**Background**

Vehicle makers test the emissions and immunity of driver assistance in shielded chambers, where nobody may sit in the car. A robot has to turn the car's own steering wheel. The buyer is an integrator who equips chambers with it. The chamber's technicians then move it from car to car.

**Goals**

- Turn the wheel ±540° at up to 480°/s, with 15 N·m rated and 20 N·m peak.
- Hold or creep at 15 N·m without a break. At full speed, give 15 N·m for 10 minutes from cold in a 23 °C room.
- Keep the wheel within 2° of the commanded angle, and report torque within 1 N·m.
- With the power off, the wheel can be turned by hand.
- The control room can stop the drive, and losing its link stops it too.

**Constraints**

- Rims 350 to 380 mm across and 30 to 40 mm thick. The airbag cover stands up to 25 mm above the rim's middle plane.
- Up to 5 mm of run-out between robot and steering column.
- No drilling in the car, and no marks on leather, trim or glass. The windscreen is up to 400 mm ahead of the wheel's axis, measured square to the column.
- Whatever the wheel itself carries, with its cable entries, stands at most 250 mm above the rim's middle plane.
- Total mass at most 6 kg; one technician fits it with hand tools.
- Immunity 200 V/m from 10 kHz to 18 GHz; emissions to CISPR 25 Class 5.
- The chamber supplies 48 V DC, up to 280 W, from a shielded battery box, and one optical fibre with a 2.2 mm jacket.
- 40 robots a year. Works cost below €6,000, with at most €2,000 of tooling in all.

---

## What the wheel and the car must carry

At 20 N·m, each of three grips on the smallest, thickest rim (350 mm, 40 mm) carries 20 / 3 / 0.155 = 43 N along the rim. The same torque must go back into the car. At 400 mm from the axis that takes 20 / 0.4 = 50 N, and more at a shorter lever; the column takes an equal force the other way. The drive delivers 20 × 8.4 = 168 W at full speed. The third load is the field: every joint and lead through the case is a possible leak up to 18 GHz.

## Where the torque goes back into the car

| Option | Result |
|---|---|
| Frame on seat or floor | Must be refitted to every cabin, and puts a large metal structure into the field |
| One strut to the windscreen | Its root carries all 20 N·m, and one leaking cup frees the housing |
| Two jointed struts with suction cups | 10 N·m at each root; with the glass at 400 mm the cups' joints stand about 340 mm out and carry 10 / 0.34 = 29 N each: chosen |

Each strut has a roll joint, two hinges and a universal joint, all set by hand. Powered joints would add cost and shielded wiring for a setting made once per car. The swivel's centre reaches 63 + 140 + 229 = 432 mm. A bending moment of 10 N·m in the 18 × 3 mm tube gives 10,000 / 459 = 22 MPa.

Locked struts would fight the column whenever the robot sits off centre. Each swivel therefore stands on a 10 mm rod that slides ±12 mm in an acetal sleeve. Run-out along the struts goes into the slides. Run-out across them turns the housing: 5 / 340 rad = 0.8°, and more if the glass is nearer. With run-out and slide friction I estimate 47 N of shear and 3.4 N·m of peel at a cup, still to be tested.

## A drive that fits over the hub

| Option | Result |
|---|---|
| Direct drive | A 60 mm motor gives 0.5 N·m per 10 mm of stack; 15 N·m needs 300 mm |
| Motor beside the hub, with belt | A second shaft, and a wider case to seal |
| Coaxial motor and strain wave gear | Short, hollow, no belt: chosen |

The ratio has a narrow window. At 30 to 1 the motor must hold 15 / (30 × 0.7) = 0.71 N·m, above its continuous 0.5. At 80 to 1 it must run at 6,400 rpm, above its 4,000. At 50 to 1:

| | Needed | Available |
|---|---|---|
| Motor, continuous | 0.43 N·m | 0.5 N·m |
| Motor, peak | 0.57 N·m | 1.4 N·m |
| Motor speed | 4,000 rpm | 4,000 rpm |
| Gear, rated / peak | 15 / 20 N·m | 16 / 34 N·m |

One crossed roller bearing, 40 × 65 × 10, takes side load and tilt in 10 mm of height. Two 12 × 21 × 5 ball bearings carry the rotor. There is no brake, so without power only the drag of gear and rotor resists the hand.

## Measuring torque and angle without moving wires

Motor current would include the gear's friction. Instead, the gear's fixed ring stands on a tube with four gauged webs, each 8 × 1 mm at 24 mm radius. At 20 N·m each carries 208 N, or 26 MPa of mean shear. The tube does not turn, so neither do its wires.

A 4 mm shaft brings the output's angle up through the hollow rotor to a magnet under the drive board. No cable crosses a moving joint, and software sets the ±540°.

## Closing the case up to 18 GHz

Base, housing and cap form one aluminium can. The cap's eight screws stand 34 mm apart, while half a wavelength at 18 GHz is 8 mm, so screws alone cannot close the joint. A 1 mm conductive cord in a 0.8 mm groove is meant to, at both flanges; its shielding is still to be measured. The contact faces are masked for anodising. A fibre brush earths the output shaft just outside its lip seal.

The supply passes a filter in a brass pocket with three feedthrough capacitors. The optical fibre enters through a metal tube whose 3 mm bore is 8 mm long. With its sleeve it cuts off at about 34 GHz, and takes 32 × 8/3 × 0.85 = 72 dB off 18 GHz.

Loss of light switches the gate drivers off. Loss of data cuts their supply by a second channel.

## Getting rid of the heat

At 15 N·m the motor draws 4.7 A, and its windings make 1.5 × 4.7² × 0.55 = 18 W cold. With 4 W from the boards that is 22 W; at its 48 °C limit the can sheds an estimated 25 W, and warm copper eats into the rest. Two soft pads lead the motor's heat past the torque tube into the housing. A fan would need openings in the shield. Continuous full speed would need a larger can, so I accept a time limit: an estimated 12 minutes from cold, with 45 W lost in gear and iron. At 0.7 the gear alone loses 126 / 0.7 − 126 = 54 W, which leaves 12 × 67 / 76 = 10.6 minutes at best. The controller refuses longer runs.

## Gripping different rims

Three arms slide 46 mm and swing ±10° past the spokes. A scale under each sets them to equal reach. The inner jaws' 45° rests carry the robot on the rim before any nut is tight. A swing bolt then draws the outer jaw in, and only rubber liners are meant to grip.

## Making 40 a year

The tooling limit rules out moulds and dies, so the pieces come from bar, tube, plate and sheet.

| Pieces | Material | Process |
|---|---|---|
| Base, housing, cap | 6061-T6 | Turned, then milled or drilled; bearing and seal bores of the base in one chucking |
| Motor housing, end shield | 6061-T6 | Turned, milled; bearing seat and spigot in one chucking |
| Torque tube | 7075-T6 | Turned; windows milled |
| Shafts, clamp rings, slide rods | Stainless 303 | Turned; flats, slots and cross holes milled or drilled |
| Central plate | 6061-T6 | Laser-cut, bores milled |
| Arms, brackets | 6061-T6 | Milled |
| Jaws | 7075-T6 | Milled, profile along the pin |
| Hinge forks, root studs | 7075-T6 | Turned, milled or drilled |
| Hinge tongues, collars, cup adapters | 6061-T6 | Turned, milled or drilled |
| Strut tubes | 6061-T6 | Drawn tube, drilled; the long ones also bored for their sleeves |
| Filter pocket; fibre tube, magnet holder | Brass C360 | Milled; turned |
| Guide sleeves | Acetal | Turned |
| Liners | NBR | Cut from sheet |
| Nut bars; bearing retainer | Stainless 303; 304 | Milled; laser-cut |
| Circuit boards | FR4 | Etched, reflowed |

Motor, gear, bearings, encoder, seals, universal joints and pump cups are bought.

## Building it and opening it again

The stack grows upward from the base: seals, output bearing and shaft, torque tube, gear, motor, end shield, encoders, boards. Five index pins let it go together one way only. The housing then drops over it. The cap's leads have slack, so it lifts before they are unplugged. Plate, arms and struts come last.

For service, an 8 mm hole in the central plate turns under each housing screw, so the housing comes off with the clamp in place. The encoder ring and magnet holder unscrew to free the end shield and motor.

## Check against the brief

| Target | Verdict |
|---|---|
| 15 / 20 N·m | Motor and gear suffice, if the gear's maker confirms its 16 N·m at 4,000 rpm; strut friction joints, cups and liners to be tested |
| 480°/s | To be tested: exactly the motor's rated speed, no reserve; a shortfall calls for a faster winding |
| ±540° | No stop or cable limits the shaft; the software's limit can be trusted only once the centre is dropped at power-up, as below |
| 15 N·m held; 10 min at full speed | To be tested: 22 of 25 W when held, 10.6 min at best; if either fails, the can needs more surface and mass |
| Angle within 2° | To be tested: 0.8° from run-out with the glass at 400 mm, up to 0.6° estimated strut wind-up. Missed with the glass nearer than about 260 mm, where run-out alone gives 5 / 203 rad = 1.4°: how near does the glass come in the buyer's cars? |
| Torque within 1 N·m | To be tested |
| Turning by hand | No brake; gear drag to be tested |
| Remote stop | Two channels; to be tested |
| Rims | Met: 335 to 408 mm at every thickness from 30 to 40 mm |
| Airbag cover 25 mm | Met: lowest nut bar at about 33 mm |
| Run-out 5 mm | Slides have ±12 mm; forces to be tested |
| Glass at 400 mm | Met: 432 + 80 × cos 45° = 489 mm |
| Height 250 mm | Met: about 220 mm to the boots' ends |
| No drilling, no marks | No holes needed; marks to be tested: on the thinnest rims the outer jaw's bare slope comes close to the leather, and must be lined or set higher |
| Mass 6 kg | 5.0 kg estimated; to be weighed |
| Hand tools, one technician | To be tested |
| EMC limits | To be tested |
| 280 W | To be tested: 168 / 0.7 + 33 W windings + 4 W boards = 277 W, without iron loss or warm copper. The controller must cap the power drawn, or the gear must lose less |
| Cost and tooling | Not costed, and to be summed from quotes before release; stock-cut parts, hand-set joints and bought cups serve it |

One hazard stays open. A whole turn made by hand without power is not seen, and a centre kept from before would then put the wheel 360° off. As specified, the controller keeps its centre and asks for a new one only if the wheel stands 3° or more from where it was left. It must instead drop the centre at every power-up and refuse to run until it is taught anew: the fitter sets the car's wheels straight and holds the start button for 3 s. No robot goes to the buyer before this refusal has been tried on it.

The model still lacks a remedy for glass nearer than about 260 mm. It has to be worked out how the housing's own turn can be measured, so that the controller can take it off the wheel's angle.

design.py (build123d, millimetres) builds the pieces and their assembly, and ends with product, the parts list, where each made piece names the folder of its shop programs. Its other words: bodies: what moves as one, the first standing still; joins: how the copies of a body hold; joints: a tree, each at 0 in the pose drawn; stops: copies that meet at the end of a range; couples: gears, screws, belts and cables; springs: their two ends; cables: drawn only; order: each copy with the way it comes from, and how far; show: about six seconds of the product at work; stands: false if it is held, hung or bolted down; mounted: what a wall, door or bench holds; yearly: how many are made in a year; spec: the ratings, loads, sizes and flows of such a product; drives: what moves each axis; tools: tool points with their payload; unit: two parts of one bought reducer or screw. Part 1 of 4:

FILE: design.py
"""Steering robot for EMC chambers: a shielded coaxial servo drive on a three-arm rim clamp, held still by two jointed struts with pump cups."""

import math

from build123d import *


UP = (Align.CENTER, Align.CENTER, Align.MIN)
DOWN = (Align.CENTER, Align.CENTER, Align.MAX)
PITCH = {2.5: 0.45, 3: 0.5, 4: 0.7, 5: 0.8, 6: 1, 8: 1.25, 10: 1}  # ISO coarse; M10 x 1 for the glands
CLEAR = {2.5: 2.9, 3: 3.4, 4: 4.5, 5: 5.5, 6: 6.6}  # clearance holes, ISO 273 medium
HEAD = {2.5: 4.5, 3: 5.5, 4: 7, 5: 8.5, 6: 10}  # ISO 4762
KEY = {2.5: 2, 3: 2.5, 4: 3, 5: 4, 6: 5}
SUNK_HEAD = 6.72  # ISO 10642 M3
BUTTON_HEAD, BUTTON_HIGH, BUTTON_KEY = 5.7, 1.65, 2  # ISO 7380 M3
DRILL_POINT = 140
EDGE = 0.5  # lead-in chamfers and broken edges
FINE_EDGE = 0.3
PLAY = 0.05  # on the diameter of spigots; comes off the shaft
SHIELD_PLAY = 0.1  # on the spigots of base and cap, which centre nothing that runs
GLUE = 0.05  # on the diameter of bonded seats
PRESS = 0.02  # on the diameter of pins in reamed holes
PILOT_PLAY = 0.01  # H7/h6, on every pilot that centres the gear
BEARING_PLAY = 0.02  # H7, on the seats in which a ball bearing's outer ring is bonded or floats
BEARING_PRESS = 0.01  # k5, on the rotor's journals

COLUMN_TILT = 27
COLUMN_HEIGHT = 121.5  # of the rim's centre; all heights Z_... count from there along the column
PLATE_TURN = -2
ARM_SET = (-6, -2, 3)  # each arm's setting in its arc slots
WHEEL_TURN = 8  # so that all three clamps stand on the round of the rim, clear of the spokes and the flat
STRUT_ROLL, ROOT_BEND, ELBOW_BEND, SWIVEL_BEND = 3.5, 70, -79, -31.5

# The car's wheel
RIM_R, RIM_D, RIM_FLAT, RIM_CORNER = 164, 36, 147, 60
SEAM_ANGLE, SEAM_W = -48, 0.8
THUMB_AT, THUMB_ANGLE, THUMB_D, THUMB_L = 157, 29, 30, 90
HUB_Y = -6
HUB_SECTION = [(0, -36), (54, -36), (74, -20), (78, -2), (73, 14), (60, 24), (30, 29), (0, 30)]
SPOKE = [(45, -26), (100, -18), (156, -17), (156, 24), (135, 20), (108, 26), (70, 36), (45, 42)]
SPOKE_Z = (-20, 11)
LOW_SPOKE_TOP = [(-50, -60), (-31, -141), (31, -141), (50, -60)]
LOW_SPOKE_BOTTOM = [(-42, -45), (-20, -136), (20, -136), (42, -45)]
LOW_WINDOW = [(-33, -62), (-17, -122), (17, -122), (33, -62)]
LOW_SPOKE_Z = (-20, 12)

# Rim clamp
PLATE_T, Z_PLATE = 6, 52
LOBE_AT, LOBE_R, WAIST_R, WAIST_AT = 82, 34, 80, 130
ARC_SLOTS = (60, 78, 96)  # radii; the arm's screws stand in the outer two
ARC_SWING = 10
SLOT_W = CLEAR[6]
FLANGE_PCD, FLANGE_N, FLANGE_PILOT, DOWEL_D, DOWEL_L, DOWEL_AT = 33, 6, 20, 4, 10, 30
ACCESS_D, ACCESS_AT = 8, 40  # turned under each of the housing's screws, it lets them out with the plate on
ARM_W, ARM_T, ARM_FROM = 35, 8, 44
ARM_SLOT = (50, 114)  # takes rims from 330 to 420 mm
TICK_STEP, TICK_DEEP, TICK_FROM, TICK_L, TICK_LONG = 2, 0.2, 5, 5, 8  # a scale under each arm, read at the nut bar's end, sets the three to equal reach
PIN_AT, PIN_D, PIN_HEAD, PIN_HEAD_T = 141, 5, 7.5, 1.5
CLIP_GROOVE, CLIP_T, CLIP_OD, PIN_TAIL = 3.2, 0.6, 7, 2.2  # DIN 6799 3.2
NOTCH_W, NOTCH_DEEP, NOTCH_R, EARS_W, EARS_DEEP = 16, 13, 2.5, 25.5, 6.6
JAW_T, JAW_OUT, JAW_DROP, JAW_CORNER = 5, 48, 89, 6  # outer face and lower end, from the hinge pin
JAW_FLAT, JAW_SHOULDER, JAW_PLAY, JAW_BEND_R = 6.5, 4.5, 0.2, 6.5
JAW_NOTCH = 12
BOLT_DROP, BOLT_RISE = 78, 3  # from the hinge pin, so that the thread passes clear under the thickest rim; the outer jaw's slot runs on so far above the bolt
BOLT_L, EYE_D, EYE_W, EYE_PIN_D, EYE_PIN_L = 70, 14, 7, 6, 30  # swing bolt DIN 444 M6: draws the jaws onto rims 28 to 42 mm thick
NUT_SEAT_D, NUT_SEAT = 14, 1  # a recess that the wing nut can't leave until it is undone
EYE_BOSS, EYE_BOSS_H = 10, 12  # the inner jaw's lower end
HEEL_T, HEEL_LAND, EAR_RELIEF = 3, 6, 4  # the inner jaw's stop under the arm
REST_DROP, REST_REACH, REST_TIP = 40, 11, 2.5  # the inner jaw's 45 degree rest on the rim
LINER_W, LINER_L, LINER_T, LINER_FROM = 28, 12, 2.5, 3
NUT_BAR = (32, 14, 10)
WASHER_D, WASHER_BORE, WASHER_T = 12, 6.4, 1.6  # ISO 7089 M6
WING_SPAN, WING_HIGH, WING_BOSS, WING_NOSE, WING_DEEP, WING_T = 33, 17, 13, 10, 8, 2.3  # DIN 315 M6

# Shield: base, housing and cap. They are masked for anodising, so that flange faces, gasket grooves, threads, the brush's seat and the cap's underside are bare metal.
DRIVE_D, TUBE_D, TUBE_BORE, SCREW_R = 100, 82, 76, 44.5
Z_BASE, BASE_H, BOSS_D, BOSS_H = 60, 16, 78, 7.5
HOUSING_H, FOOT_FLANGE, TOP_FLANGE, FOOT_BORE_H = 105, 6, 5, 19
BASE_SCREWS, BASE_SCREW_START, BASE_SINK_D, BASE_SINK = 6, 30, 7.5, 6
CAP_T, CAP_PLUG, CAP_SCREWS, GLAND_X = 5, 2, 8, 18.5
GASKET_R, GASKET_CORD, GROOVE_W, GROOVE_DEEP = 40.25, 1, 1.5, 0.8
PAD_X, PAD_W, PAD_TOP, PAD_BLEND = 46, 34, 42, 16  # the blend is the cutter's
INDEX_D, INDEX_L, INDEX_SEAT, INDEX_HOLE, INDEX_DEEP, INDEX_AT, BOSS_INDEX_AT = 2, 6, 3.5, 2.4, 3, 10, 14  # a spring pin in each joint of the stack lets it go together one way only
GLAND_AF, GLAND_HEX, GLAND_BORE, BOOT_D, BOOT_TIP, BOOT_L, LEAD_D, FIBRE_D = 13, 7, 6, 10, 4.6, 25, 3.4, 2.2
GLAND_BODY_HEX, GLAND_NIPPLE, GLAND_NUT_GAP, GLAND_NOSE, GLAND_NOSE_D = 2.5, 6, 0.3, 4.5, (8, 7)  # the nut's nose carries the boot
COLLET_D, COLLET_TIP_D, COLLET_SEAT, COLLET_END, COLLET_SLIT = 7, 4.6, 0.5, 10.5, 0.6  # the nut's cone closes the collet's four fingers on the lead's jacket

# Output bearing: crossed rollers 40 x 65 x 10, with lip seal and earthing brush
XR_BORE, XR_OD, XR_W, XR_PITCH, XR_ROLLER = 40, 65, 10, 52, 3.8
LAND_D, LAND_H, SEAL_OD, SEAL_W, LIP_H, LIP_D = 45, 10, 55, 4, 1.5, 46
BRUSH_W, BRUSH_BORE, FIBRES_W, BRUSH_PRESS, SEAL_PRESS = 2, 48, 0.8, 0.09, 0.2
INNER_NIP, OUTER_NIP = 0.1, 0.05  # each seat is so much shorter than its ring, which the screws then press
SHIM_BORE, SHIM_T = 52, 0.2  # DIN 988; chosen to give the outer nip
RETAINER_BORE, RETAINER_D, RETAINER_T, RETAINER_EARS_D, RETAINER_EAR_W, RETAINER_SLOT_W = 53, 64, 3, 77, 7, 8  # its ears lie in slots of the base's boss, clear of the torque tube
PILOT_H, NECK_D, NECK_H, CUP_PILOT_H = 4, 25, 4, 5.5
CLAMP_OD, CLAMP_T, CLAMP_PCD, CLAMP_N, CLAMP_START = 46, 3, 34, 8, 7.5

# Strain wave cup set, size 17, 50 to 1, packed with grease; the Oldham coupling in its hub takes up the 0.02 by which the rotor can stand off centre
RATIO, SPLINE_OD, SPLINE_W, SPLINE_PCD, SPLINE_N, SPLINE_HOLE, TEETH_D = 50, 60, 6.5, 54, 12, 3.5, 43.18
CUP_L, CUP_BOSS, CUP_BOSS_T, CUP_BORE, CUP_PCD, CUP_N, CUP_WALL = 21.4, 27.2, 3.6, 11, 19, 6, 0.5
WAVE_HUB, WAVE_H, WAVE_BORE, WAVE_SET_Z, CUP_WASHER_D, CUP_WASHER_T = 18.8, 11.1, 8, 8.8, 27, 2.5
FRICTION_SHIM_T = 0.15  # with it the flexspline's six screws carry 120 N m

# Torque tube: carries the reducer's reaction through four gauged shear webs
# 20 N m give 1.2 mV/V and 92 MPa at the webs' roots. All four rosettes lie in one bridge, so that side loads and the gear's two-lobed load cancel.
SENSOR_FOOT_D, SENSOR_FOOT_T, SENSOR_PCD, SENSOR_N, SENSOR_START = 77, 4, 71.5, 8, 22.5
SENSOR_BORE, SENSOR_WALL, SENSOR_NECK, SENSOR_RELIEF, SENSOR_RIM, SCALLOP_D = 47, 1, 9, 54, 12.1, 7
WEBS, WEB_W, WINDOW_W, WINDOW_H, WINDOW_R, WINDOW_FLOOR = (0, 90, 180, 270), 8, 16.5, 8, 3, 16
STACK_D, TIE_R, TIE_N, TIE_START = 74, 33.75, 4, 45
GAUGE_W, GAUGE_H, GAUGE_T, GAUGE_WAY, GAUGE_WAY_D, GAUGE_WAY_R = 6.5, 5.5, 0.8, 157.5, 6, 37
TERMINAL, TERMINAL_R, THERMISTOR, GAUGE_THERMISTOR_WAY = (3.5, 12, 0.6), 28, (1.5, 4, 2.5), 130  # on the foot; the thermistor's reading corrects the bridge's zero and span

# Frameless motor 60 x 10 on two 6801 bearings
STATOR_OD, STATOR_H, STATOR_BORE, STATOR_RIM, COIL_H, COIL_BORE, STATOR_SLOTS = 60, 10, 43, 1.8, 4.5, 45.6, 18
ROTOR_OD, ROTOR_BORE, ROTOR_H, ROTOR_POLES, MOTOR_TURN, LEAD_R, PHASE_D, HALL_H = 41.8, 33, 14, 20, 105, 25.5, 1.6, 2.5
BALL_BORE, BALL_OD, BALL_W, BALL_SPLIT, BALL_GAP = 12, 21, 5, 14.9, 0.2
MOTOR_H, MOTOR_FLOOR, MOTOR_LIP, MOTOR_LIP_D, MOTOR_BOSS_D, STATOR_AT, COIL_ROOM, MOTOR_SPIGOT = 25, 4, 1.5, 17.5, 27, 9.5, 58.4, 2
SHIELD_H, SHIELD_T, SHIELD_SPIGOT_D, SHIELD_SPIGOT, SHIELD_HOLE = 6, 3.5, 62, 1.5, 16.5
LEAD_SLOTS, LEAD_SLOT_W, LEAD_SLOT_SWING = (115, 295), 5.5, 22  # Hall cable, phase leads
WAVY_OD, WAVY_ID, WAVY_T, WAVY_H = 21, 17.6, 0.25, 1
HEAT_PAD_L, HEAT_PAD_H, HEAT_PAD_T = 100, 22, 1.25  # two lead the motor's heat past the gauges into the housing at 0.15 K/W, and are too soft to carry torque
ROTOR_HOLE, ROTOR_NOSE, ROTOR_COLLAR, ROTOR_COLLAR_T, ROTOR_STEP_D, ROTOR_FLAT, ROTOR_RECESS_D, ROTOR_RECESS = 5, 2.5, 36, 1.5, 14.5, 0.4, 9, 9
RING_GROOVE, RING_GROOVE_W, RING_T = 7.6, 0.9, 0.8  # DIN 471 8 x 0.8

# Encoders: ring and magnet holder sit against shoulders and unscrew, so that the shield and the motor lift off
CODE_D, CODE_H, CODE_HUB_D, CODE_HUB_H, CODE_GAP, READER, READER_SCREW = 26, 3, 21, 4.5, 0.4, (8, 22, 5), (-17.5, 8)
RETURN_D, RETURN_SEAT, RETURN_STUD, RELIEF_D, RELIEF_W = 4, 10, 5, 2.2, 1.5  # the stud is M3
HOLDER_D, HOLDER_H, HOLDER_SLOT, MAGNET_D, MAGNET_H, MAGNET_GAP = 8, 8, 1.5, 6, 2.5, 2

# Boards, plugs and filter pocket
BOARD_R, BOARD_T, BOARD_HOLE, STANDOFF_R, STANDOFF_H, STANDOFF_AF = 37, 1.6, 3.2, 33, 10, 5.5
STANDOFF_STUD, STANDOFF_THREAD = 5, 6  # the stud ends inside the end shield, clear of the motor housing
DRIVE_POSTS, CONTROL_POSTS, CONTROL_EDGE = (0, 90, 180, 270), (90, 180, 270), 1.5
SIGNAL_SOCKET, MOTOR_SOCKET, SUPPLY_SOCKET = (8, 4.3, 2.9, 2.5), (12, 7.6, 2, 2.5), (7.9, 9.4, 8.5, 7.1)  # wide, deep, high, and the plug's overhang: JST SH 6, Molex Pico-Lock 2.0 4, JST VH 2
MOUTH_R, LEAD_NOTCH_R, LEAD_NOTCH_W, ENCODER_WAY = 29.5, 32.5, 10, 247  # side-entry sockets lie on top of the boards and face a notch in the rim
SUPPLY_AT, FIBRE_AT, SUPPLY_PITCH, SUPPLY_PIN_HOLE = (11, 26.5, 90), (-6, -4, 0), 3.96, 1.7  # upright sockets: x, y and turn
CASE_SOCKET, CASE_AT, CASE_WAY, CASE_DROP = (4, *SIGNAL_SOCKET[1:]), (-25, -15, 0), 230, 6  # JST SH 2, for a thermistor in the housing's bore, so far under the cap
LEAD_ROOM_L, LEAD_ROOM_W = 15, 12  # in the cap, over the supply plug
STACK_AT, STACK_PLUG = (-8, -10), (3.4, 17.3, 4.4)  # board-to-board plug, 2 x 13 at 1.27
POCKET = (2, 32, -20, 20)  # x from, to; y from, to
POCKET_H, POCKET_FLOOR, POCKET_WALL, POCKET_FRONT, POCKET_R, LEDGE_H, LEDGE_W = 13, 1.5, 2, 3, 5.5, 2.5, 7.5
POCKET_EARS, EAR_R, EAR_T = ((13.5, -24), (20.5, 24)), 3.5, 2.5
FILTER_T, FILTER_GAP, FILTER_HOLE, FILTER_SCREWS = 1.2, 0.5, 2.7, ((8.5, -14.5), (26.5, 14.5))
FEED_Y, START_Y, FEED_Z, FEED_AF, FEED_HEX, FEED_PIN, FEED_PIN_L, FILTER_OUT_X = (7, 13), 1, 9, 4, 2, 1.2, 2.5, 10.5
GUIDE_L, GUIDE_BORE, GUIDE_FLANGE, GUIDE_FLANGE_T, FIBRE_SLEEVE_D = 8, 3, 9, 3, 3.1  # ends under the gland's collet; with its sleeve it cuts off below 34 GHz, and takes 72 dB off 18 GHz
OPTO, OPTO_NOSE_D, OPTO_NOSE, OPTO_PORT = (8, 8, 4), 6, 2, 4.5

# Struts
BRACKET_T, LUG_X, LUG_T, LUG_R, Z_LUG, BRACKET_R = 8, 87, 8, 14, 100.5, 3
BRACKET_SCREW, LUG_HOLE, LUG_SINK_D, LUG_SINK = (10.5, 9), 5.3, 9.5, 5
LOCK_WASHER = (5.1, 9.2, 1.2)  # DIN 127 B, M5
ROOT_L, SHORT_L, LONG_L = 63, 140, 229  # from axis to axis
STRUT_D, STRUT_WALL, SOCKET_D, SOCKET_BORE, STUD_FLANGE_T = 18, 3, 26, 18.1, 4
SOCKET_PIN_D, SOCKET_PIN_L, SOCKET_PIN_IN = 3, 24, 9  # a spring pin through each bonded socket sets the hinges parallel, vents the tube and backs the bond up
FORK_L, TONGUE_L, SOCKET_FLOOR, SHOULDER, TONGUE_END, TONGUE_T, FORK_PLAY = 38, 32, 17, 13.5, 11, 10, 0.1
TONGUE_NECK_D, TONGUE_COLLAR, HINGE_HOLE, HINGE_SINK_D, HINGE_SEAT = 23, 11, 6.4, 10.5, 8.5
COLLAR_D, COLLAR_L, COLLAR_NECK_D, COLLAR_NECK, COLLAR_SEAT, COLLAR_MOUTH = 34, 20, 22, 4, 11, 17
# Each swivel floats along its long tube, so that the struts take the torque and let the housing follow the clamp's run-out. At 20 N m and 6 mm of run-out a cup
# sees 47 N and 3.4 N m of peel, and a hinge 6.3 N m. The hinges are locked with the yoke's end flush with the collar, which is mid-travel
FLOAT, ROD_IN, ROD_SLOT_W, SLEEVE_D, SLEEVE_L, KEY_IN = 12, 68, 3.5, 13, 50, 4  # the collar's pin runs in the rod's slot, as its key and both its stops
DRAG_RING, DRAG_CORD, DRAG_GROOVE_W, DRAG_AT = 7.5, 1.5, 2, 46  # an O-ring, squeezed by a sixth, keeps the rod where it is put while the cup is set
SWIVEL_D, SWIVEL_L, SWIVEL_BORE, SWIVEL_SEAT, SWIVEL_CUT, CROSS, CROSS_PIN, SWIVEL_PIN_D, SWIVEL_PIN_AT = 16, 24, 10, 12, 8.5, 8, 4, 3, 6  # DIN 808
ADAPTER_AT, ADAPTER_HUB_D, ADAPTER_HUB, ADAPTER_D, ADAPTER_T, ADAPTER_PCD = 12, 24, 13, 43, 5, 33
ADAPTER_SINK_D, ADAPTER_SINK = 6, 3
ADAPTER_SET_SINK_D, ADAPTER_SET_SINK, ADAPTER_SET_L = 7.5, 2.5, 20  # the black screw crosses the hub, and is threaded through both walls of the yoke

# Pump cup, from the adapter's face toward the glass
CUP_TOP_D, CUP_TOP_T, CUP_BLOCK, CUP_BLOCK_R, CUP_BLOCK_H, CUP_PLATE, CUP_PLATE_T, CUP_DISC_D, CUP_DISC_T = 48, 3, (40, 46), 12, 26, (56, 50), 3, 64, 5
CUP_SCREW_R, CUP_SCREWS, CUP_RELIEF_D, CUP_INSERT = 24.5, (-45, 0, 45, 135, 180, 225), 6.5, 4.6
PAD_SECTION = [(0, 0), (32, 0), (52, 13.5), (52, 15.5), (50, 15.5), (30, 10), (0, 10)]
PAD_TAB, PORT_Y, PORT_D, AIR_FILTER = (44, 3, 7), -18, 2.5, (8, 2)
PUMP_AT, BARREL_D, BARREL_BORE, BARREL_ENDS, BARREL_FOOT = 13, 16, 13, (-30, 32), (10, 8)
PLUNGER_D, PLUNGER_TIP, PISTON_H, PUMP_STROKE, PLUNGER_TAIL_D, INDICATOR_AT, VALVE_AT = 12, 67, 5, 22, 5, 39.5, -15

# Heights along the column
Z_OUTPUT = Z_PLATE + PLATE_T
Z_XR = Z_OUTPUT + LAND_H
Z_CUP = Z_XR + XR_W + NECK_H
Z_SPLINE = Z_CUP + CUP_L
Z_HOUSING = Z_BASE + BASE_H
Z_RETAINER = Z_XR + XR_W + SHIM_T
Z_SENSOR = Z_HOUSING + BOSS_H
Z_NECK = Z_SENSOR + SENSOR_FOOT_T
Z_MOTOR = Z_SPLINE + SENSOR_RIM
Z_BALL_LOW = Z_MOTOR + MOTOR_LIP
Z_STATOR = Z_MOTOR + STATOR_AT
Z_ROTOR = Z_STATOR - (ROTOR_H - STATOR_H) / 2
Z_SHIELD = Z_MOTOR + MOTOR_H
Z_BALL_HIGH = Z_SHIELD - SHIELD_SPIGOT
Z_DECK = Z_SHIELD + SHIELD_H
Z_CODE = Z_DECK + 1
Z_DRIVE_BOARD = Z_DECK + STANDOFF_H
Z_MAGNET = Z_DRIVE_BOARD - MAGNET_GAP - MAGNET_H
Z_RETURN = Z_CUP + CUP_PILOT_H - RETURN_SEAT
Z_CONTROL_BOARD = Z_DRIVE_BOARD + BOARD_T + STANDOFF_H
Z_CAP = Z_HOUSING + HOUSING_H
Z_POCKET = Z_CAP - CAP_PLUG - POCKET_H
Z_FILTER = Z_POCKET + POCKET_FLOOR + LEDGE_H
Z_PIN = Z_PLATE - ARM_T / 2
Z_HOLDER = Z_MAGNET + MAGNET_H - HOLDER_H
Z_CODE_SET = Z_CODE + CODE_H + CODE_HUB_H / 2
Z_OPTO = Z_CAP - CAP_PLUG - GUIDE_FLANGE_T - OPTO[2]

RETURN_L = Z_HOLDER - Z_RETURN  # up to its shoulder
SHORT_TUBE_L = SHORT_L - 2 * SOCKET_FLOOR
COLLAR_FLOOR = COLLAR_SEAT - COLLAR_L - COLLAR_NECK
LONG_TUBE_L = LONG_L - SOCKET_FLOOR - SWIVEL_L + COLLAR_FLOOR
CUP_H = CUP_BLOCK_H + CUP_PLATE_T + CUP_DISC_T
PISTON_AT = BARREL_ENDS[1] - 2 - PISTON_H
SPRING_AT = VALVE_AT + 3
TAP_DEEP = dict(sensor=7, retainer=6.5, tie=10, cup=7, clamp=6, flange=7.3, pocket=4.2, stud=11)  # full thread in the blind holes


def polar(r, angle):
    return r * math.cos(math.radians(angle)), r * math.sin(math.radians(angle))


def circle_of(r, count, start=0):
    return [polar(r, start + 360 * k / count) for k in range(count)]


def broken(corners):
    """An outline from corners (r, z) or (r, z, chamfer)."""
    points = []
    for before, here, after in zip(corners[-1:] + corners, corners, corners[1:] + corners[:1]):
        for other in (before, after) if len(here) > 2 else ():
            share = here[2] / math.dist(here[:2], other[:2])
            points.append((here[0] + (other[0] - here[0]) * share, here[1] + (other[1] - here[1]) * share))
        if len(here) == 2:
            points.append(here)
    return points


def half_section(corners):
    """The face that a turned piece is revolved from."""
    return Face(Wire.make_polygon([(r, 0, z) for r, z in broken(corners)]))


def ring_section(bore, outside, height, edge=0.0):
    corners = [(bore / 2, 0), (outside / 2, 0), (outside / 2, height), (bore / 2, height)]
    return [(*corner, edge) if edge and corner[0] else corner for corner in corners]


def sunk(d, depth):
    """A plain or flat-bottomed hole, down from the places in use."""
    Cylinder(d / 2, depth, align=DOWN, mode=Mode.SUBTRACT)


def point_of(d):
    return d / 2 / math.tan(math.radians(DRILL_POINT / 2))


def drilled(d, depth):
    """A blind hole that ends in the drill's point."""
    sunk(d, depth)
    with Locations((0, 0, -depth)):
        Cone(0, d / 2, point_of(d), align=DOWN, mode=Mode.SUBTRACT)


def tapped(d, depth):
    """A blind thread, with its core hole two pitches deeper."""
    drilled(d - PITCH[d], depth + 2 * PITCH[d])
    sunk(d, depth)


def countersunk(depth):
    """For an ISO 10642 M3 screw."""
    sunk(CLEAR[3], depth)
    Cone(0, SUNK_HEAD / 2, SUNK_HEAD / 2, align=DOWN, mode=Mode.SUBTRACT)


def index_seat():
    drilled(INDEX_D, INDEX_SEAT)


def index_hole():
    drilled(INDEX_HOLE, INDEX_DEEP)


def flat_outline(points, z, r):
    face = Face(Wire.make_polygon([(x, y, z) for x, y in points]))
    return face.fillet_2d(r, face.vertices())


def box_outline(x0, x1, y0, y1, r, z=0):
    return flat_outline([(x0, y0), (x1, y0), (x1, y1), (x0, y1)], z, r)


def rounded(length, width, r):
    return box_outline(-length / 2, length / 2, -width / 2, width / 2, r)


def facing(x=0.0, y=0.0, z=0.0, way=(0, 0, 1)):
    """A place whose z axis points the given way."""
    return Plane((x, y, z), z_dir=way).location


def on(z, points, way=(0, 0, 1)):
    return [facing(x, y, z, way) for x, y in points]


BELOW = (0, 0, -1)
BASE_HOLES = circle_of(SCREW_R, BASE_SCREWS, BASE_SCREW_START)
CAP_HOLES = circle_of(SCREW_R, CAP_SCREWS)
SENSOR_HOLES = circle_of(SENSOR_PCD / 2, SENSOR_N, SENSOR_START)
RETAINER_HOLES = circle_of(SENSOR_PCD / 2, SENSOR_N)
SPLINE_HOLES = circle_of(SPLINE_PCD / 2, SPLINE_N)
TIE_HOLES = circle_of(TIE_R, TIE_N, TIE_START)
CUP_HOLES = circle_of(CUP_PCD / 2, CUP_N)
CLAMP_HOLES = circle_of(CLAMP_PCD / 2, CLAMP_N, CLAMP_START)
FLANGE_HOLES = circle_of(FLANGE_PCD / 2, FLANGE_N)
DOWEL_HOLE = polar(FLANGE_PCD / 2, DOWEL_AT)
ADAPTER_HOLES = circle_of(ADAPTER_PCD / 2, 4)
PAD_HOLES = [polar(CUP_SCREW_R, a) for a in CUP_SCREWS]
DRIVE_POST_HOLES = [polar(STANDOFF_R, a) for a in DRIVE_POSTS]
CONTROL_POST_HOLES = [polar(STANDOFF_R, a) for a in CONTROL_POSTS]
READER_HOLES = [(READER_SCREW[0], s * READER_SCREW[1]) for s in (-1, 1)]
GLAND_HOLES = [(GLAND_X, 0), (-GLAND_X, 0)]  # supply, fibre
GAUGE_NOTCH = polar(GAUGE_WAY_R, GAUGE_WAY)
BRACKET_HOLES = [(a * BRACKET_SCREW[0], b * BRACKET_SCREW[1]) for a in (-1, 1) for b in (-1, 1)]
ACCESS_HOLE = polar(SCREW_R, ACCESS_AT)
FLANGE_INDEX, RIM_INDEX = ([polar(r, INDEX_AT)] for r in (SCREW_R, TIE_R))
BOSS_INDEX = [polar(SENSOR_PCD / 2, BOSS_INDEX_AT)]
STATOR_INDEX = [polar(TIE_R, MOTOR_TURN)]  # the stator is bonded in with its Hall leads at this pin
NUT_BAR_HOLES = [(s * (ARC_SLOTS[2] - ARC_SLOTS[1]) / 2, 0) for s in (-1, 1)]


# ---------------------------------------------------------------- shield

BOSS_TOP = BASE_H + BOSS_H
RETAINER_SEAT = Z_RETAINER - OUTER_NIP - Z_BASE
BASE_SECTION = [(LIP_D / 2, 0, FINE_EDGE), (DRIVE_D / 2, 0, EDGE), (DRIVE_D / 2, BASE_H, FINE_EDGE), ((BOSS_D - SHIELD_PLAY) / 2, BASE_H), ((BOSS_D - SHIELD_PLAY) / 2, BOSS_TOP, EDGE),
                ((XR_OD + PILOT_PLAY) / 2, BOSS_TOP, FINE_EDGE), ((XR_OD + PILOT_PLAY) / 2, Z_XR - Z_BASE), (SEAL_OD / 2, Z_XR - Z_BASE, EDGE), (SEAL_OD / 2, LIP_H), (LIP_D / 2, LIP_H)]


def gasket_groove(z):
    with BuildSketch(Plane.XY.offset(z)) as groove:
        Circle(GASKET_R + GROOVE_W / 2)
        Circle(GASKET_R - GROOVE_W / 2, mode=Mode.SUBTRACT)
    return groove.sketch


def make_base():
    with BuildPart() as base:
        revolve(half_section(BASE_SECTION), Axis.Z)
        extrude(gasket_groove(BASE_H), -GROOVE_DEEP, mode=Mode.SUBTRACT)
        with BuildSketch(Plane.XY.offset(RETAINER_SEAT)):  # for the bearing retainer's ears
            with PolarLocations(SENSOR_PCD / 2, SENSOR_N):
                Rectangle(BOSS_D - XR_OD, RETAINER_SLOT_W)
        extrude(amount=BOSS_H, mode=Mode.SUBTRACT)
        with Locations(on(RETAINER_SEAT, RETAINER_HOLES)):
            tapped(3, TAP_DEEP["retainer"])
        with Locations(on(BOSS_TOP, SENSOR_HOLES)):
            tapped(3, TAP_DEEP["sensor"])
        with Locations(on(BASE_H, FLANGE_INDEX) + on(BOSS_TOP, BOSS_INDEX)):
            index_seat()
        with Locations(on(0, BASE_HOLES, BELOW)):  # the housing's screws come from below
            sunk(CLEAR[4], BASE_H)
            sunk(BASE_SINK_D, BASE_SINK)
    return base.part


def housing_section(band):
    """band: how high the full diameter of the foot reaches."""
    return [(BOSS_D / 2, 0, FINE_EDGE), (DRIVE_D / 2, 0, FINE_EDGE), (DRIVE_D / 2, band, FINE_EDGE), (TUBE_D / 2, band), (TUBE_D / 2, HOUSING_H - TOP_FLANGE),
            (DRIVE_D / 2, HOUSING_H - TOP_FLANGE, FINE_EDGE), (DRIVE_D / 2, HOUSING_H, FINE_EDGE), (TUBE_BORE / 2, HOUSING_H, EDGE), (TUBE_BORE / 2, FOOT_BORE_H, EDGE), (BOSS_D / 2, FOOT_BORE_H)]


BLEND_Y = PAD_W / 2 + PAD_BLEND
BLEND_X = math.sqrt((TUBE_D / 2 + PAD_BLEND) ** 2 - BLEND_Y**2)
PAD_SCREWS = [facing(s * PAD_X, y, Z_LUG - Z_HOUSING + z, (s, 0, 0)) for s in (-1, 1) for y, z in BRACKET_HOLES]
PAD_HOLE_DEEP = PAD_X - TUBE_BORE / 2 + 4  # through the wall


def make_housing():
    with BuildPart() as housing:
        revolve(half_section(housing_section(FOOT_FLANGE)), Axis.Z)
        with BuildSketch(Plane.XY.offset(FOOT_FLANGE)):  # a pad on each side for the strut brackets
            Rectangle(2 * PAD_X, 2 * BLEND_Y * TUBE_D / (TUBE_D + 2 * PAD_BLEND))
            with GridLocations(2 * BLEND_X, 2 * BLEND_Y, 2, 2):
                Circle(PAD_BLEND, mode=Mode.SUBTRACT)
            Circle(TUBE_D / 2 - 1, mode=Mode.SUBTRACT)
        extrude(amount=PAD_TOP - FOOT_FLANGE)
        extrude(gasket_groove(HOUSING_H), -GROOVE_DEEP, mode=Mode.SUBTRACT)
        with Locations(on(HOUSING_H, CAP_HOLES)):
            sunk(3, TOP_FLANGE)
        with Locations(on(FOOT_FLANGE, BASE_HOLES)):
            sunk(4, FOOT_FLANGE)
        with Locations(PAD_SCREWS):
            sunk(5, PAD_HOLE_DEEP)
        with Locations(on(HOUSING_H, FLANGE_INDEX)):
            index_seat()
        with Locations(on(0, FLANGE_INDEX, BELOW)):
            index_hole()
    return housing.part


CAP_SECTION = [(0, -CAP_PLUG), ((TUBE_BORE - SHIELD_PLAY) / 2, -CAP_PLUG, EDGE), ((TUBE_BORE - SHIELD_PLAY) / 2, 0), (DRIVE_D / 2, 0, FINE_EDGE), (DRIVE_D / 2, CAP_T, EDGE), (0, CAP_T)]


def lead_room():
    with BuildSketch() as room:
        with Locations((SUPPLY_AT[0] - LEAD_ROOM_L / 2, SUPPLY_AT[1] + EDGE)):
            SlotCenterToCenter(LEAD_ROOM_L, LEAD_ROOM_W)
    return room.sketch


def make_end_cap():
    with BuildPart() as cap:
        revolve(half_section(CAP_SECTION), Axis.Z)
        with Locations(on(CAP_T, CAP_HOLES)):
            countersunk(CAP_T)
        with Locations(on(CAP_T, GLAND_HOLES)):  # M10 x 1
            sunk(10, CAP_T + CAP_PLUG)
        with Locations(on(-CAP_PLUG, POCKET_EARS, BELOW)):
            tapped(2.5, TAP_DEEP["pocket"])
        with Locations(on(0, FLANGE_INDEX, BELOW)):
            index_hole()
        extrude(lead_room(), -CAP_PLUG, mode=Mode.SUBTRACT)
    return cap.part


def make_shield_gasket():
    with BuildPart() as gasket:
        Torus(GASKET_R, GASKET_CORD / 2)
    return gasket.part


# The parts of a gland share their origin, on the cap's top.
GLAND_NUT_FROM, GLAND_CONE = GLAND_BODY_HEX + GLAND_NUT_GAP, GLAND_NIPPLE + GLAND_NUT_GAP
GLAND_NOSE_SECTION = [(0, GLAND_HEX), (GLAND_NOSE_D[0] / 2, GLAND_HEX), (GLAND_NOSE_D[1] / 2, GLAND_HEX + GLAND_NOSE), (0, GLAND_HEX + GLAND_NOSE)]
COLLET_SECTION = [(0, COLLET_SEAT), (COLLET_D / 2, COLLET_SEAT), (COLLET_D / 2, GLAND_CONE), (COLLET_TIP_D / 2, COLLET_END), (0, COLLET_END)]


def gland_hexagon(low, high):
    with BuildPart() as flats:
        with BuildSketch(Plane.XY.offset(low)):
            RegularPolygon(GLAND_AF / 2, 6, major_radius=False)
        extrude(amount=high - low)
        revolve(half_section([(r, low + z, *edge) for r, z, *edge in ring_section(0, GLAND_AF + 2, high - low, 0.9)]), Axis.Z, mode=Mode.INTERSECT)
    return flats.part


def make_gland():
    with BuildPart() as gland:
        add(gland_hexagon(0, GLAND_BODY_HEX))
        with Locations((0, 0, GLAND_NIPPLE)):
            Cylinder(5, GLAND_NIPPLE + CAP_T + CAP_PLUG, align=DOWN)
            sunk(COLLET_D, GLAND_NIPPLE - COLLET_SEAT)
        Hole(GLAND_BORE / 2)
    return gland.part


def make_gland_nut():
    with BuildPart() as nut:
        add(gland_hexagon(GLAND_NUT_FROM, GLAND_HEX))
        revolve(half_section(GLAND_NOSE_SECTION), Axis.Z)
        with Locations((0, 0, GLAND_CONE)):
            sunk(10, GLAND_CONE)
        revolve(half_section(COLLET_SECTION), Axis.Z, mode=Mode.SUBTRACT)
        Hole(COLLET_TIP_D / 2)
    return nut.part


def make_gland_collet(lead):
    with BuildPart() as collet:  # shut on its lead
        revolve(half_section(COLLET_SECTION), Axis.Z)
        Hole(lead / 2)
        with Locations((0, 0, GLAND_BODY_HEX)), PolarLocations(0, 2, 0, 180):
            Box(COLLET_D + 1, COLLET_SLIT, COLLET_END, align=UP, mode=Mode.SUBTRACT)
    return collet.part


def make_gland_boot(lead):
    with BuildPart() as boot:
        with Locations((0, 0, GLAND_HEX)):
            Cone(BOOT_D / 2, BOOT_TIP / 2, BOOT_L, align=UP)
        revolve(half_section(GLAND_NOSE_SECTION), Axis.Z, mode=Mode.SUBTRACT)
        Hole(lead / 2)
    return boot.part


# ---------------------------------------------------------------- output

SEAT_R, SEAT_TOP = (XR_BORE - PILOT_PLAY) / 2, LAND_H + XR_W - INNER_NIP
OUTPUT_TOP = Z_CUP - Z_OUTPUT - FRICTION_SHIM_T
OUTPUT_END = Z_CUP - Z_OUTPUT + CUP_PILOT_H
OUTPUT_SECTION = [(0, -PILOT_H), ((FLANGE_PILOT - PLAY) / 2, -PILOT_H, EDGE), ((FLANGE_PILOT - PLAY) / 2, 0), (LAND_D / 2, 0, EDGE), (LAND_D / 2, LAND_H, 1), (SEAT_R, LAND_H),
                  (SEAT_R, SEAT_TOP, EDGE), ((NECK_D - PLAY) / 2, SEAT_TOP), ((NECK_D - PLAY) / 2, OUTPUT_TOP, FINE_EDGE), ((CUP_BORE - PILOT_PLAY) / 2, OUTPUT_TOP),
                  ((CUP_BORE - PILOT_PLAY) / 2, OUTPUT_END, EDGE), (0, OUTPUT_END)]
DOWEL_SEAT = DOWEL_L - PILOT_H
REAMER_PILOT = 3.8


def make_output_shaft():
    with BuildPart() as shaft:
        revolve(half_section(OUTPUT_SECTION), Axis.Z)
        with Locations(on(0, FLANGE_HOLES, BELOW)):
            tapped(5, TAP_DEEP["flange"])
        with Locations(on(0, [DOWEL_HOLE], BELOW)):
            drilled(REAMER_PILOT, DOWEL_SEAT + 1)
            sunk(DOWEL_D - PRESS, DOWEL_SEAT)
        with Locations(on(SEAT_TOP, CLAMP_HOLES)):
            tapped(3, TAP_DEEP["clamp"])
        with Locations(on(OUTPUT_TOP, CUP_HOLES)):
            tapped(3, TAP_DEEP["cup"])
        with Locations((0, 0, OUTPUT_END)):
            drilled(REAMER_PILOT, RETURN_SEAT + 1)
            sunk(RETURN_D + GLUE, RETURN_SEAT)
    return shaft.part


CLAMP_SECTION = ring_section(NECK_D, CLAMP_OD, CLAMP_T, FINE_EDGE)


def make_bearing_clamp():
    with BuildPart() as ring:
        revolve(half_section(CLAMP_SECTION), Axis.Z)
        with Locations(on(CLAMP_T, CLAMP_HOLES)):
            countersunk(CLAMP_T)
    return ring.part


CUP_WASHER_SECTION = ring_section(CUP_BORE, CUP_WASHER_D, CUP_WASHER_T, FINE_EDGE)


def make_flexspline_washer():
    with BuildPart() as ring:
        revolve(half_section(CUP_WASHER_SECTION), Axis.Z)
        with Locations(on(CUP_WASHER_T, CUP_HOLES)):
            sunk(CLEAR[3], CUP_WASHER_T)
    return ring.part


def make_friction_shim():
    with BuildPart() as shim:
        revolve(half_section(ring_section(CUP_BORE, NECK_D, FRICTION_SHIM_T)), Axis.Z)
        with Locations(on(FRICTION_SHIM_T, CUP_HOLES)):
            sunk(SPLINE_HOLE, FRICTION_SHIM_T)
    return shim.part


def make_bearing_shim():
    with BuildPart() as shim:
        revolve(half_section(ring_section(SHIM_BORE, XR_OD, SHIM_T)), Axis.Z)
    return shim.part


def retainer_outline():
    with BuildSketch() as outline:
        with PolarLocations(SENSOR_PCD / 2, SENSOR_N):
            Rectangle(RETAINER_EARS_D - RETAINER_D, RETAINER_EAR_W)
        Circle(RETAINER_EARS_D / 2, mode=Mode.INTERSECT)
        Circle(RETAINER_D / 2)
        fillet(outline.vertices(), 1)
    return outline.sketch


def make_bearing_retainer():
    with BuildPart() as retainer:  # presses the output bearing's split outer ring shut
        extrude(retainer_outline(), RETAINER_T)
        with Locations((0, 0, RETAINER_T)):
            sunk(RETAINER_BORE, RETAINER_T)
        with Locations(on(RETAINER_T, RETAINER_HOLES)):
            sunk(CLEAR[3], RETAINER_T)
    return retainer.part


def make_output_bearing_outer():
    r, h, mid = XR_PITCH / 2 + 0.25, XR_ROLLER * 0.707, XR_W / 2
    with BuildPart() as ring:
        revolve(half_section([(r, 0), (XR_OD / 2, 0, EDGE), (XR_OD / 2, XR_W, EDGE), (r, XR_W), (r, mid + h), (r + h, mid), (r, mid - h)]), Axis.Z)
    return ring.part


def make_output_bearing_inner():
    r, h, mid = XR_PITCH / 2, XR_ROLLER * 0.707, XR_W / 2
    with BuildPart() as ring:  # the row of rollers is one ridge
        revolve(half_section([(XR_BORE / 2, 0, EDGE), (r - 0.25, 0), (r - 0.25, mid - h), (r, mid - h), (r + h, mid), (r, mid + h), (r - 0.25, mid + h), (r - 0.25, XR_W), (XR_BORE / 2, XR_W, EDGE)]), Axis.Z)
    return ring.part


def make_lip_seal():
    r, out = LAND_D / 2, (SEAL_OD + SEAL_PRESS) / 2
    with BuildPart() as seal:
        revolve(half_section([(r + 1.2, 0), (out, 0, FINE_EDGE), (out, SEAL_W, FINE_EDGE), (out - 1.2, SEAL_W), (out - 1.2, 1.2), (r + 1.8, 1.2), (r + 0.9, 3.6), (r, 2.9)]), Axis.Z)
    return seal.part


def make_brush_ring():
    out = (SEAL_OD + BRUSH_PRESS) / 2
    with BuildPart() as ring:
        revolve(half_section([(BRUSH_BORE / 2, 0), (out, 0, EDGE), (out, BRUSH_W), (BRUSH_BORE / 2, BRUSH_W)]), Axis.Z)
    return ring.part


def make_brush_fibres():
    with BuildPart() as fibres:  # the row of tufts is one ring
        revolve(half_section([(r, z + (BRUSH_W - FIBRES_W) / 2) for r, z in ring_section(LAND_D - 0.2, BRUSH_BORE, FIBRES_W)]), Axis.Z)
    return fibres.part


# ---------------------------------------------------------------- reducer and torque tube

def make_circular_spline():
    with BuildPart() as ring:  # the fine teeth are smooth faces
        revolve(half_section(ring_section(1.002 * TEETH_D, SPLINE_OD, SPLINE_W, EDGE)), Axis.Z)
        with Locations(on(SPLINE_W, SPLINE_HOLES)):
            sunk(SPLINE_HOLE, SPLINE_W)
    return ring.part


def make_flexspline():
    r, t, boss, top = 0.4965 * TEETH_D, CUP_WALL, CUP_BOSS / 2, CUP_L + SPLINE_W
    with BuildPart() as cup:
        revolve(half_section([(CUP_BORE / 2, 0, EDGE), (boss, 0), (boss, t / 2), (r - t / 2, t / 2, 2), (r - t / 2, CUP_L - t), (r, CUP_L), (r, top), (r - 1.5 * t, top),
                              (r - 1.5 * t, 1.5 * t, 1.7), (boss, 1.5 * t), (boss, CUP_BOSS_T), (CUP_BORE / 2, CUP_BOSS_T)]), Axis.Z)
        with Locations(on(CUP_BOSS_T, CUP_HOLES)):
            sunk(SPLINE_HOLE, CUP_BOSS_T)
    return cup.part


WAVE_SETS = ((1, 0, 0), (0, -1, 0))


def make_wave_generator():
    race, ball, top = 0.41 * TEETH_D, 0.07 * TEETH_D, SPLINE_W - 0.3
    with BuildPart() as plug:
        revolve(half_section([(WAVE_BORE / 2, 0), (0.475 * TEETH_D, 0), (0.475 * TEETH_D, top), (race + 0.4 * ball, top), (race + 0.4 * ball, SPLINE_W / 2), (race - 0.4 * ball, SPLINE_W / 2),
                              (race - 0.4 * ball, top), (WAVE_HUB / 2, top), (WAVE_HUB / 2, WAVE_H), (WAVE_BORE / 2, WAVE_H, EDGE)]), Axis.Z)
        with Locations((0, 0, SPLINE_W / 2)):
            with PolarLocations(race, 23):
                Sphere(ball / 2)
        with Locations([facing(x * WAVE_HUB / 2, y * WAVE_HUB / 2, WAVE_SET_Z, (x, y, 0)) for x, y, _ in WAVE_SETS]):
            sunk(3, WAVE_HUB / 2 - 1)
    return plug.part


SENSOR_SPIGOT = Z_SENSOR - Z_RETAINER - RETAINER_T - FINE_EDGE  # stops short of the retainer
SENSOR_SEAT = Z_SPLINE - Z_SENSOR
SENSOR_H = SENSOR_SEAT + SENSOR_RIM
SENSOR_NECK_D = SENSOR_BORE + 2 * SENSOR_WALL
SENSOR_SECTION = [(SENSOR_RELIEF / 2, -SENSOR_SPIGOT), (XR_OD / 2, -SENSOR_SPIGOT, FINE_EDGE), (XR_OD / 2, 0), (SENSOR_FOOT_D / 2, 0), (SENSOR_FOOT_D / 2, SENSOR_FOOT_T),
                  (SENSOR_NECK_D / 2, SENSOR_FOOT_T), (SENSOR_NECK_D / 2, SENSOR_FOOT_T + SENSOR_NECK), (STACK_D / 2, SENSOR_FOOT_T + SENSOR_NECK), (STACK_D / 2, SENSOR_H, EDGE),
                  (SPLINE_OD / 2, SENSOR_H, EDGE), (SPLINE_OD / 2, SENSOR_SEAT), (SENSOR_BORE / 2, SENSOR_SEAT, FINE_EDGE), (SENSOR_BORE / 2, 0, FINE_EDGE), (SENSOR_RELIEF / 2, 0)]


def web_windows(angle):
    """The openings on both sides of a web, cut square to its face."""
    with BuildSketch(Plane.YZ.offset(WINDOW_FLOOR)) as windows:
        with Locations((0, SENSOR_FOOT_T + SENSOR_NECK / 2)), GridLocations(WEB_W + WINDOW_W, 0, 2, 1):
            RectangleRounded(WINDOW_W, WINDOW_H, WINDOW_R)
    return windows.sketch.rotate(Axis.Z, angle)


def make_torque_tube():
    with BuildPart() as tube:
        revolve(half_section(SENSOR_SECTION), Axis.Z)
        for angle in WEBS:
            extrude(web_windows(angle), SENSOR_NECK_D / 2, mode=Mode.SUBTRACT)
        with Locations(on(SENSOR_H, SENSOR_HOLES)):  # scallops let the foot's screws, their key and the gauge cable pass
            sunk(SCALLOP_D, SENSOR_H - SENSOR_FOOT_T)
            sunk(CLEAR[3], SENSOR_H)
        with Locations(on(SENSOR_SEAT, SPLINE_HOLES)):
            sunk(3, SENSOR_SEAT - SENSOR_FOOT_T - SENSOR_NECK)
        with Locations(on(SENSOR_H, TIE_HOLES)):
            tapped(3, TAP_DEEP["tie"])
        with Locations(on(SENSOR_H, RIM_INDEX)):
            index_seat()
        with Locations(on(0, BOSS_INDEX, BELOW)):
            index_hole()
    return tube.part


def make_strain_gauge():
    with BuildPart() as gauge:  # a shear rosette with its solder tabs, under a silicone coat
        revolve(half_section([(r, z - GAUGE_H / 2) for r, z in ring_section(SENSOR_NECK_D + GLUE, SENSOR_NECK_D + 2 * GAUGE_T, GAUGE_H)]), Axis.Z)
        Box(SENSOR_NECK_D, GAUGE_W, GAUGE_H, align=(Align.MIN, Align.CENTER, Align.CENTER), mode=Mode.INTERSECT)
    return gauge.part


def make_gauge_terminal():
    with BuildPart() as strip:
        Box(*TERMINAL, align=UP)
    return strip.part


def make_gauge_thermistor():
    with BuildPart() as bead:  # lies on its side in its epoxy
        Box(THERMISTOR[2], THERMISTOR[1], THERMISTOR[0], align=UP)
        fillet(bead.edges().filter_by(Axis.Z), EDGE)
    return bead.part


# ---------------------------------------------------------------- motor

COIL_SEAT_R = COIL_ROOM / 2 - 0.5  # leaves a ledge for the stator

MOTOR_SECTION = [(MOTOR_LIP_D / 2, 0, FINE_EDGE), (SPLINE_PCD / 2, 0), (SPLINE_PCD / 2, -MOTOR_SPIGOT), ((SPLINE_OD - PILOT_PLAY) / 2, -MOTOR_SPIGOT, EDGE), ((SPLINE_OD - PILOT_PLAY) / 2, 0), (STACK_D / 2, 0),
                 (STACK_D / 2, MOTOR_H, EDGE), (SHIELD_SPIGOT_D / 2, MOTOR_H, FINE_EDGE), (SHIELD_SPIGOT_D / 2, MOTOR_H - 2), ((STATOR_OD + GLUE) / 2, MOTOR_H - 2, EDGE), ((STATOR_OD + GLUE) / 2, STATOR_AT),
                 (COIL_SEAT_R, STATOR_AT), (COIL_SEAT_R, MOTOR_FLOOR), (MOTOR_BOSS_D / 2, MOTOR_FLOOR), (MOTOR_BOSS_D / 2, MOTOR_LIP + BALL_W), ((BALL_OD + BEARING_PLAY) / 2, MOTOR_LIP + BALL_W, FINE_EDGE),
                 ((BALL_OD + BEARING_PLAY) / 2, MOTOR_LIP), (MOTOR_LIP_D / 2, MOTOR_LIP)]


def make_motor_housing():
    with BuildPart() as housing:
        revolve(half_section(MOTOR_SECTION), Axis.Z)
        with Locations(on(MOTOR_H, TIE_HOLES)):
            sunk(CLEAR[3], MOTOR_H)
        with Locations(on(MOTOR_H, [GAUGE_NOTCH])):
            sunk(GAUGE_WAY_D, MOTOR_H)
        with Locations(on(MOTOR_H, STATOR_INDEX)):
            index_seat()
        with Locations(on(0, RIM_INDEX, BELOW)):
            index_hole()
    return housing.part


HEAT_PAD_ARC = math.degrees(2 * HEAT_PAD_L / STACK_D)


def make_heat_pad():
    with BuildPart() as pad:  # its film lets the housing slide over it and squeeze it by a fifth
        revolve(half_section(ring_section(STACK_D, STACK_D + 2 * HEAT_PAD_T, HEAT_PAD_H)), Axis.Z, HEAT_PAD_ARC)
    return pad.part


SHIELD_SEAT = BALL_W + WAVY_H - SHIELD_SPIGOT
FLOAT_R = (BALL_OD + BEARING_PLAY) / 2
SHIELD_SECTION = [(FLOAT_R, -SHIELD_SPIGOT, EDGE), (MOTOR_BOSS_D / 2, -SHIELD_SPIGOT), (MOTOR_BOSS_D / 2, SHIELD_H - SHIELD_T), (COIL_ROOM / 2, SHIELD_H - SHIELD_T), (COIL_ROOM / 2, -SHIELD_SPIGOT),
                  ((SHIELD_SPIGOT_D - PILOT_PLAY) / 2, -SHIELD_SPIGOT, FINE_EDGE), ((SHIELD_SPIGOT_D - PILOT_PLAY) / 2, 0), (STACK_D / 2, 0, EDGE), (STACK_D / 2, SHIELD_H, EDGE),
                  (SHIELD_HOLE / 2, SHIELD_H, FINE_EDGE), (SHIELD_HOLE / 2, SHIELD_SEAT), (FLOAT_R, SHIELD_SEAT)]


def arc_slot(r, middle, swing, width):
    return SlotArc(Edge.make_three_point_arc(*(polar(r, middle + s * swing) for s in (-1, 0, 1))), width, mode=Mode.PRIVATE)


def make_end_shield():
    with BuildPart() as shield:  # also carries the encoder's reader and the boards
        revolve(half_section(SHIELD_SECTION), Axis.Z)
        with Locations(on(SHIELD_H, TIE_HOLES)):
            sunk(CLEAR[3], SHIELD_H)
        with Locations(on(SHIELD_H, DRIVE_POST_HOLES)):
            sunk(3, SHIELD_H)
        with Locations(on(SHIELD_H, READER_HOLES)):
            sunk(2.5, SHIELD_T)
        with Locations(on(SHIELD_H, [GAUGE_NOTCH])):
            sunk(GAUGE_WAY_D, SHIELD_H)
        with Locations(on(0, STATOR_INDEX, BELOW)):
            index_hole()
        with BuildSketch(Plane.XY.offset(SHIELD_H)):
            for angle in LEAD_SLOTS:
                add(arc_slot(LEAD_R, angle, LEAD_SLOT_SWING, LEAD_SLOT_W))
        extrude(amount=-SHIELD_T, mode=Mode.SUBTRACT)
    return shield.part


ROTOR_SEAT = Z_ROTOR - Z_SPLINE  # the shaft's heights count from the wave generator's lower face
ROTOR_LOW_STEP = Z_BALL_LOW + BALL_W - Z_SPLINE
ROTOR_HIGH_STEP = Z_BALL_HIGH - Z_SPLINE
ROTOR_TOP = Z_MAGNET + MAGNET_H - Z_SPLINE
HUB_SEAT_R, BALL_SEAT_R, CODE_SEAT_R, MAGNET_SEAT_R = (WAVE_BORE - PILOT_PLAY) / 2, (BALL_BORE + BEARING_PRESS) / 2, (BALL_BORE - BEARING_PLAY) / 2, (ROTOR_BORE - 0.03) / 2
ROTOR_SECTION = [(ROTOR_HOLE / 2, -ROTOR_NOSE), (HUB_SEAT_R, -ROTOR_NOSE, FINE_EDGE), (HUB_SEAT_R, -RING_GROOVE_W), (RING_GROOVE / 2, -RING_GROOVE_W), (RING_GROOVE / 2, 0),
                 (HUB_SEAT_R, 0), (HUB_SEAT_R, WAVE_H), (BALL_SEAT_R, WAVE_H, FINE_EDGE), (BALL_SEAT_R, ROTOR_LOW_STEP), (ROTOR_STEP_D / 2, ROTOR_LOW_STEP), (ROTOR_STEP_D / 2, ROTOR_SEAT),
                 (MAGNET_SEAT_R, ROTOR_SEAT, EDGE), (MAGNET_SEAT_R, ROTOR_SEAT + ROTOR_H), (ROTOR_COLLAR / 2, ROTOR_SEAT + ROTOR_H), (ROTOR_COLLAR / 2, ROTOR_SEAT + ROTOR_H + ROTOR_COLLAR_T, FINE_EDGE),
                 (ROTOR_STEP_D / 2, ROTOR_SEAT + ROTOR_H + ROTOR_COLLAR_T), (ROTOR_STEP_D / 2, ROTOR_HIGH_STEP), (BALL_SEAT_R, ROTOR_HIGH_STEP), (BALL_SEAT_R, ROTOR_HIGH_STEP + BALL_W),
                 (CODE_SEAT_R, ROTOR_HIGH_STEP + BALL_W + 1), (CODE_SEAT_R, ROTOR_TOP, FINE_EDGE), (ROTOR_RECESS_D / 2, ROTOR_TOP), (ROTOR_RECESS_D / 2, ROTOR_TOP - ROTOR_RECESS), (ROTOR_HOLE / 2, ROTOR_TOP - ROTOR_RECESS)]
ROTOR_FLAT_W = 4
ROTOR_FLATS = ((WAVE_BORE, WAVE_SET_Z), (BALL_BORE, Z_CODE_SET - Z_SPLINE))  # diameter and height: for the set screws of wave generator and encoder ring


def make_rotor_shaft():
    with BuildPart() as shaft:
        revolve(half_section(ROTOR_SECTION), Axis.Z)
        for d, z in ROTOR_FLATS:
            for x, y, _ in WAVE_SETS:
                with Locations((x * d / 2, y * d / 2, z)):
                    Box(2 * ROTOR_FLAT if x else d, 2 * ROTOR_FLAT if y else d, ROTOR_FLAT_W, mode=Mode.SUBTRACT)
    return shaft.part


def make_stator_stack():
    with BuildPart() as stack:
        revolve(half_section([(STATOR_BORE / 2, 0), (STATOR_OD / 2, 0, FINE_EDGE), (STATOR_OD / 2, STATOR_H), (STATOR_BORE / 2, STATOR_H)]), Axis.Z)
        with PolarLocations(STATOR_BORE / 2, STATOR_SLOTS):
            Box(2.4, 1.2, STATOR_H, align=UP, mode=Mode.SUBTRACT)
    return stack.part


def make_stator_windings():
    inner, outer = COIL_BORE / 2, STATOR_OD / 2 - STATOR_RIM
    with BuildPart() as windings:
        for root, tip in ((0, -COIL_H), (STATOR_H, STATOR_H + COIL_H)):
            revolve(half_section([(inner, root), (outer, root), (outer, tip, 1.3), (inner, tip, 1.3)]), Axis.Z)
            with Locations((0, 0, tip)):
                with PolarLocations(LEAD_R, STATOR_SLOTS):
                    Box(outer - inner + 2, 0.9, 1.5 * COIL_H, mode=Mode.SUBTRACT)  # between the coils
    return windings.part


PHASE_ANGLES = (170, 190, 210)


def make_hall_board():
    with BuildPart() as board:
        with Locations((0, 0, STATOR_H + COIL_H)):
            Cylinder(LEAD_R + 2, 1.2, align=UP)
            Cylinder(STATOR_BORE / 2 + 0.4, 1.2, align=UP, mode=Mode.SUBTRACT)
            Box(STATOR_OD, STATOR_OD, 9, align=(Align.MAX, Align.CENTER, Align.CENTER), mode=Mode.SUBTRACT)
            with Locations((LEAD_R, 0, 0)):
                Box(1.2, 7, HALL_H, align=UP)  # pads of the sensor and thermistor leads
        with Locations((0, 0, STATOR_H + 0.2)):  # three sensors, 120 electrical degrees apart
            with PolarLocations(STATOR_BORE / 2 + 0.65, 3, -240 / ROTOR_POLES, 720 / ROTOR_POLES):
                Box(1, 2.8, COIL_H + 0.8, align=UP)
    return board.part


def make_magnet_rotor():
    with BuildPart() as rotor:
        revolve(half_section(ring_section(ROTOR_BORE, ROTOR_OD, ROTOR_H, FINE_EDGE)), Axis.Z)
        with PolarLocations(ROTOR_OD / 2, ROTOR_POLES):
            Box(4.8, 0.5, ROTOR_H, align=UP, mode=Mode.SUBTRACT)  # between the magnets
    return rotor.part


def make_rotor_bearing_outer():
    with BuildPart() as ring:
        revolve(half_section([(BALL_SPLIT / 2 + BALL_GAP / 4, 0), (BALL_OD / 2, 0, FINE_EDGE), (BALL_OD / 2, BALL_W, FINE_EDGE), (BALL_SPLIT / 2 + BALL_GAP / 4, BALL_W)]), Axis.Z)
    return ring.part


def make_rotor_bearing_inner():
    with BuildPart() as ring:
        revolve(half_section([(BALL_BORE / 2, 0, FINE_EDGE), (BALL_SPLIT / 2, 0), (BALL_SPLIT / 2, BALL_W), (BALL_BORE / 2, BALL_W, FINE_EDGE)]), Axis.Z)
    return ring.part


def make_wave_washer():
    wave = (WAVY_H - WAVY_T) / 2
    rims = [Edge.make_spline([(*polar(d / 2, a), wave + wave * math.cos(math.radians(3 * a))) for a in range(0, 360, 10)], periodic=True) for d in (WAVY_ID, WAVY_OD)]
    with BuildPart() as washer:
        extrude(Face.make_surface_from_curves(*rims), amount=WAVY_T, dir=(0, 0, 1))
    return washer.part
